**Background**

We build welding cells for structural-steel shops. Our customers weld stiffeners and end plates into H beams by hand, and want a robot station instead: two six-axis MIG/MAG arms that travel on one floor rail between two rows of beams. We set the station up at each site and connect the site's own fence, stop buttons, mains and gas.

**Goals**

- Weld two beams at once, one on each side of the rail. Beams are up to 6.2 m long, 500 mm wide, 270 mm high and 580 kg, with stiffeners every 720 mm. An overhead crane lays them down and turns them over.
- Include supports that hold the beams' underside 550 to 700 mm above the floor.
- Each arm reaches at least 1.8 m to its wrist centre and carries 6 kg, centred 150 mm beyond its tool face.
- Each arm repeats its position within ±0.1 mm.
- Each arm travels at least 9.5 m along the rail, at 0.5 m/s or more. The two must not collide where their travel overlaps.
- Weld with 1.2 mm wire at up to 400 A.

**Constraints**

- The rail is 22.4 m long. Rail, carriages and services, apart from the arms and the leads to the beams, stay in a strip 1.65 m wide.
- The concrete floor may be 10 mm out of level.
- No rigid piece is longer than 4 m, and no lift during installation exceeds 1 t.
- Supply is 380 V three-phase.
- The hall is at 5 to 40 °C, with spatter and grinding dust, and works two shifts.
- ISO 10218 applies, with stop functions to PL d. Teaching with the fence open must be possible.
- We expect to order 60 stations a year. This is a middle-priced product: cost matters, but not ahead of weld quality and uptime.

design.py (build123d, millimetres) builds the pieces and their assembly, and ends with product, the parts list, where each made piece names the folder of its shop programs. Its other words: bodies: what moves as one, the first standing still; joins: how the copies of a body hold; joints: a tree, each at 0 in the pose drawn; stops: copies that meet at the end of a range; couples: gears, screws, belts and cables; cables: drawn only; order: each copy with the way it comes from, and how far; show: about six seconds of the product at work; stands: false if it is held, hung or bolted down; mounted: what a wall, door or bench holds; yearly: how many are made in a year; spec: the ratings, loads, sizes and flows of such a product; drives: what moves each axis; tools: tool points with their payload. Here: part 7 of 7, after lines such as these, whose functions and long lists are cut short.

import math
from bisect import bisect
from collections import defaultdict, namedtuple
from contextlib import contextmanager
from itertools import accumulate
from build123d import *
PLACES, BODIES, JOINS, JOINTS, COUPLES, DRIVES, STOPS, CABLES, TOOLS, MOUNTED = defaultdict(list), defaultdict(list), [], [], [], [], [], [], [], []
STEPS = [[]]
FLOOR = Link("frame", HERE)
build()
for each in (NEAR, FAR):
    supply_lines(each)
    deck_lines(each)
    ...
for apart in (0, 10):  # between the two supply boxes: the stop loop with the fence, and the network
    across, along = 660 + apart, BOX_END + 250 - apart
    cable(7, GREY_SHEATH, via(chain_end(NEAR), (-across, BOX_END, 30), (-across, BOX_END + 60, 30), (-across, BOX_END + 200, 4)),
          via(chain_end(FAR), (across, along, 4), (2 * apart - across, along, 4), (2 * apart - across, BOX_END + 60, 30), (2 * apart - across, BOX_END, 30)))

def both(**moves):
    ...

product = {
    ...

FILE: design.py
    # Each carriage has its own supplies, from the supply box under its tray and through its drag chain:
    #   380 V three-phase, 13 A, fused 25 A -> isolator -> filter with 16 A breaker -> transformer 220 V, 20 A -> 20 A breaker -> two safety contactors in series
    #     -> seven drives, whose DC links are wired together -> chopper -> braking resistor: 380 V on 10 ohm, 38 A, 14.4 kW.
    #     Stopping in 0.5 s from full speed, stretched and going down, all axes return 10 kW at first and 3.2 kJ in all; one such stop in 20 s is 160 of the resistor's 500 W.
    #   380 V between two phases, 1.2 A from the filter -> power supply 24 V, 10 A -> controller 2 A, brake board 4.5 A, fan 0.3 A, lamp, greaser 0.4 A, pendant 0.4 A, safety relay and contactor coils 0.8 A
    #   380 V three-phase, 38 A, fused 50 A -> power source; from it 230 V, 2 A to the cooler, and 24 V, 4 A to feeder and gas valve
    # Welding: 500 A from the source through the red 120 mm2 cable, the feeder, the torch's water-cooled cable and the wire to the work, and back through the work clamp and three 50 mm2 leads, never through the guides.
    #   Gas (supply box -> source), water (cooler -> source, and back) and the feeder's control go in the hose pack beside it, which is drawn as one sheath
    # Motors: J1, J2, J3 (9, 11.5 and 6 A; 27, 35 and 18 A peak) and travel (9 A) on the four large drives; J4, J5, J6 (2.8, 1.6 and 1.6 A) on the three small ones.
    #   Each arm drive's lead goes to the motor terminals; from there the 22 mm power cable goes to the base's connector, where J1 to J3 take two poles a phase (39 of 42 poles).
    #   J1 and J2 have their own leads up the first axis, and J3 to J6 go on in the harness. Travel has its own two cables.
    # Brakes: 24 V, 0.9 A (large) and 0.3 A (small), seven outputs of the brake board, which the controller switches; two cores in each motor's lead. A Zener clamp drops each in 45 ms.
    #   With the drives dead, the release key on the cabinet's side frees the one brake that the selector names, for as long as it is held; the arm is slung first, and a carriage is pushed by hand.
    # Encoders: 5 V and data from each drive's own encoder socket, by its lead to the signal terminals, the 16 mm signal cable, and the base's signal connector;
    #   from there J1 and J2 have their own thin leads, and J3 to J6 go by the harness's signal branch, with both sensors (32 of 42 poles).
    #   The battery board in the base keeps the count of the arm's six from two 3.6 V cells; travel's goes straight to its drive, and has a cell in that plug.
    # Seam sensor and shock sensor (two cores of the seam sensor's cable): 24 V, by the signal terminals to inputs of the controller.
    # Pendant, start and hold: from the stop box to the controller. Network: from each controller through its chain and supply box to the other, which admits it to the shared track; without that answer it stays out.
    # Earth: a core of each mains cable, to a screw on the mounting plate; from there to a stud in each box and door and on the deck, and to the transformer's frame and 220 V star point.
    #   Each motor's lead earths its link, and each supply box the rail.
    # Stop: each safety relay has five two-channel inputs: the stop loop (the buttons on both cabinets and pendants, and the site's fixed ones), the site's fence, and its own mode key, enabling switch and limit switch.
    #   Automatic needs stop loop, fence and limit switch closed. Teach needs the stop loop closed and the enabling switch held in its middle; the fence may be open, and the controller keeps to 250 mm/s.
    #   A limit switch stops its own carriage only. Teach passes over it, and the controller then jogs only away from the buffer.
    #   On a stop the relay at once ends the arc and has the drives brake, and the controller sets the brakes at standstill; 0.5 s later it drops the safe torque off, the controller's brake releases
    #   and both contactors, whose auxiliary contacts feed the brakes' coils in series. Without mains the brakes fall in while the DC link still holds the arm.
    "cables": CABLES,
    "order": STEPS[0],
    "stands": False,
    "mounted": MOUNTED,
    "show": [{"move": both(travel=180), "seconds": 1, "steady": True},
             {"move": both(J2=-12, J3=20), "seconds": 0.5},
             {"move": both(travel=1440), "seconds": 0.9},
             {"move": both(J2=0, J3=0), "seconds": 0.5},
             {"move": both(travel=1620), "seconds": 1, "steady": True},
             {"move": both(J2=-24, J3=36), "seconds": 0.6},
             {"move": both(travel=2600, J1=110, J4=70, J5=90, J6=110), "seconds": 1.3},
             {"move": both(travel=0, J1=0, J4=0, J5=0, J6=0), "seconds": 1.5},
             {"move": both(J2=0, J3=0), "seconds": 0.6}],
    "spec": {"grams": 7600000, "volts": 380},
}
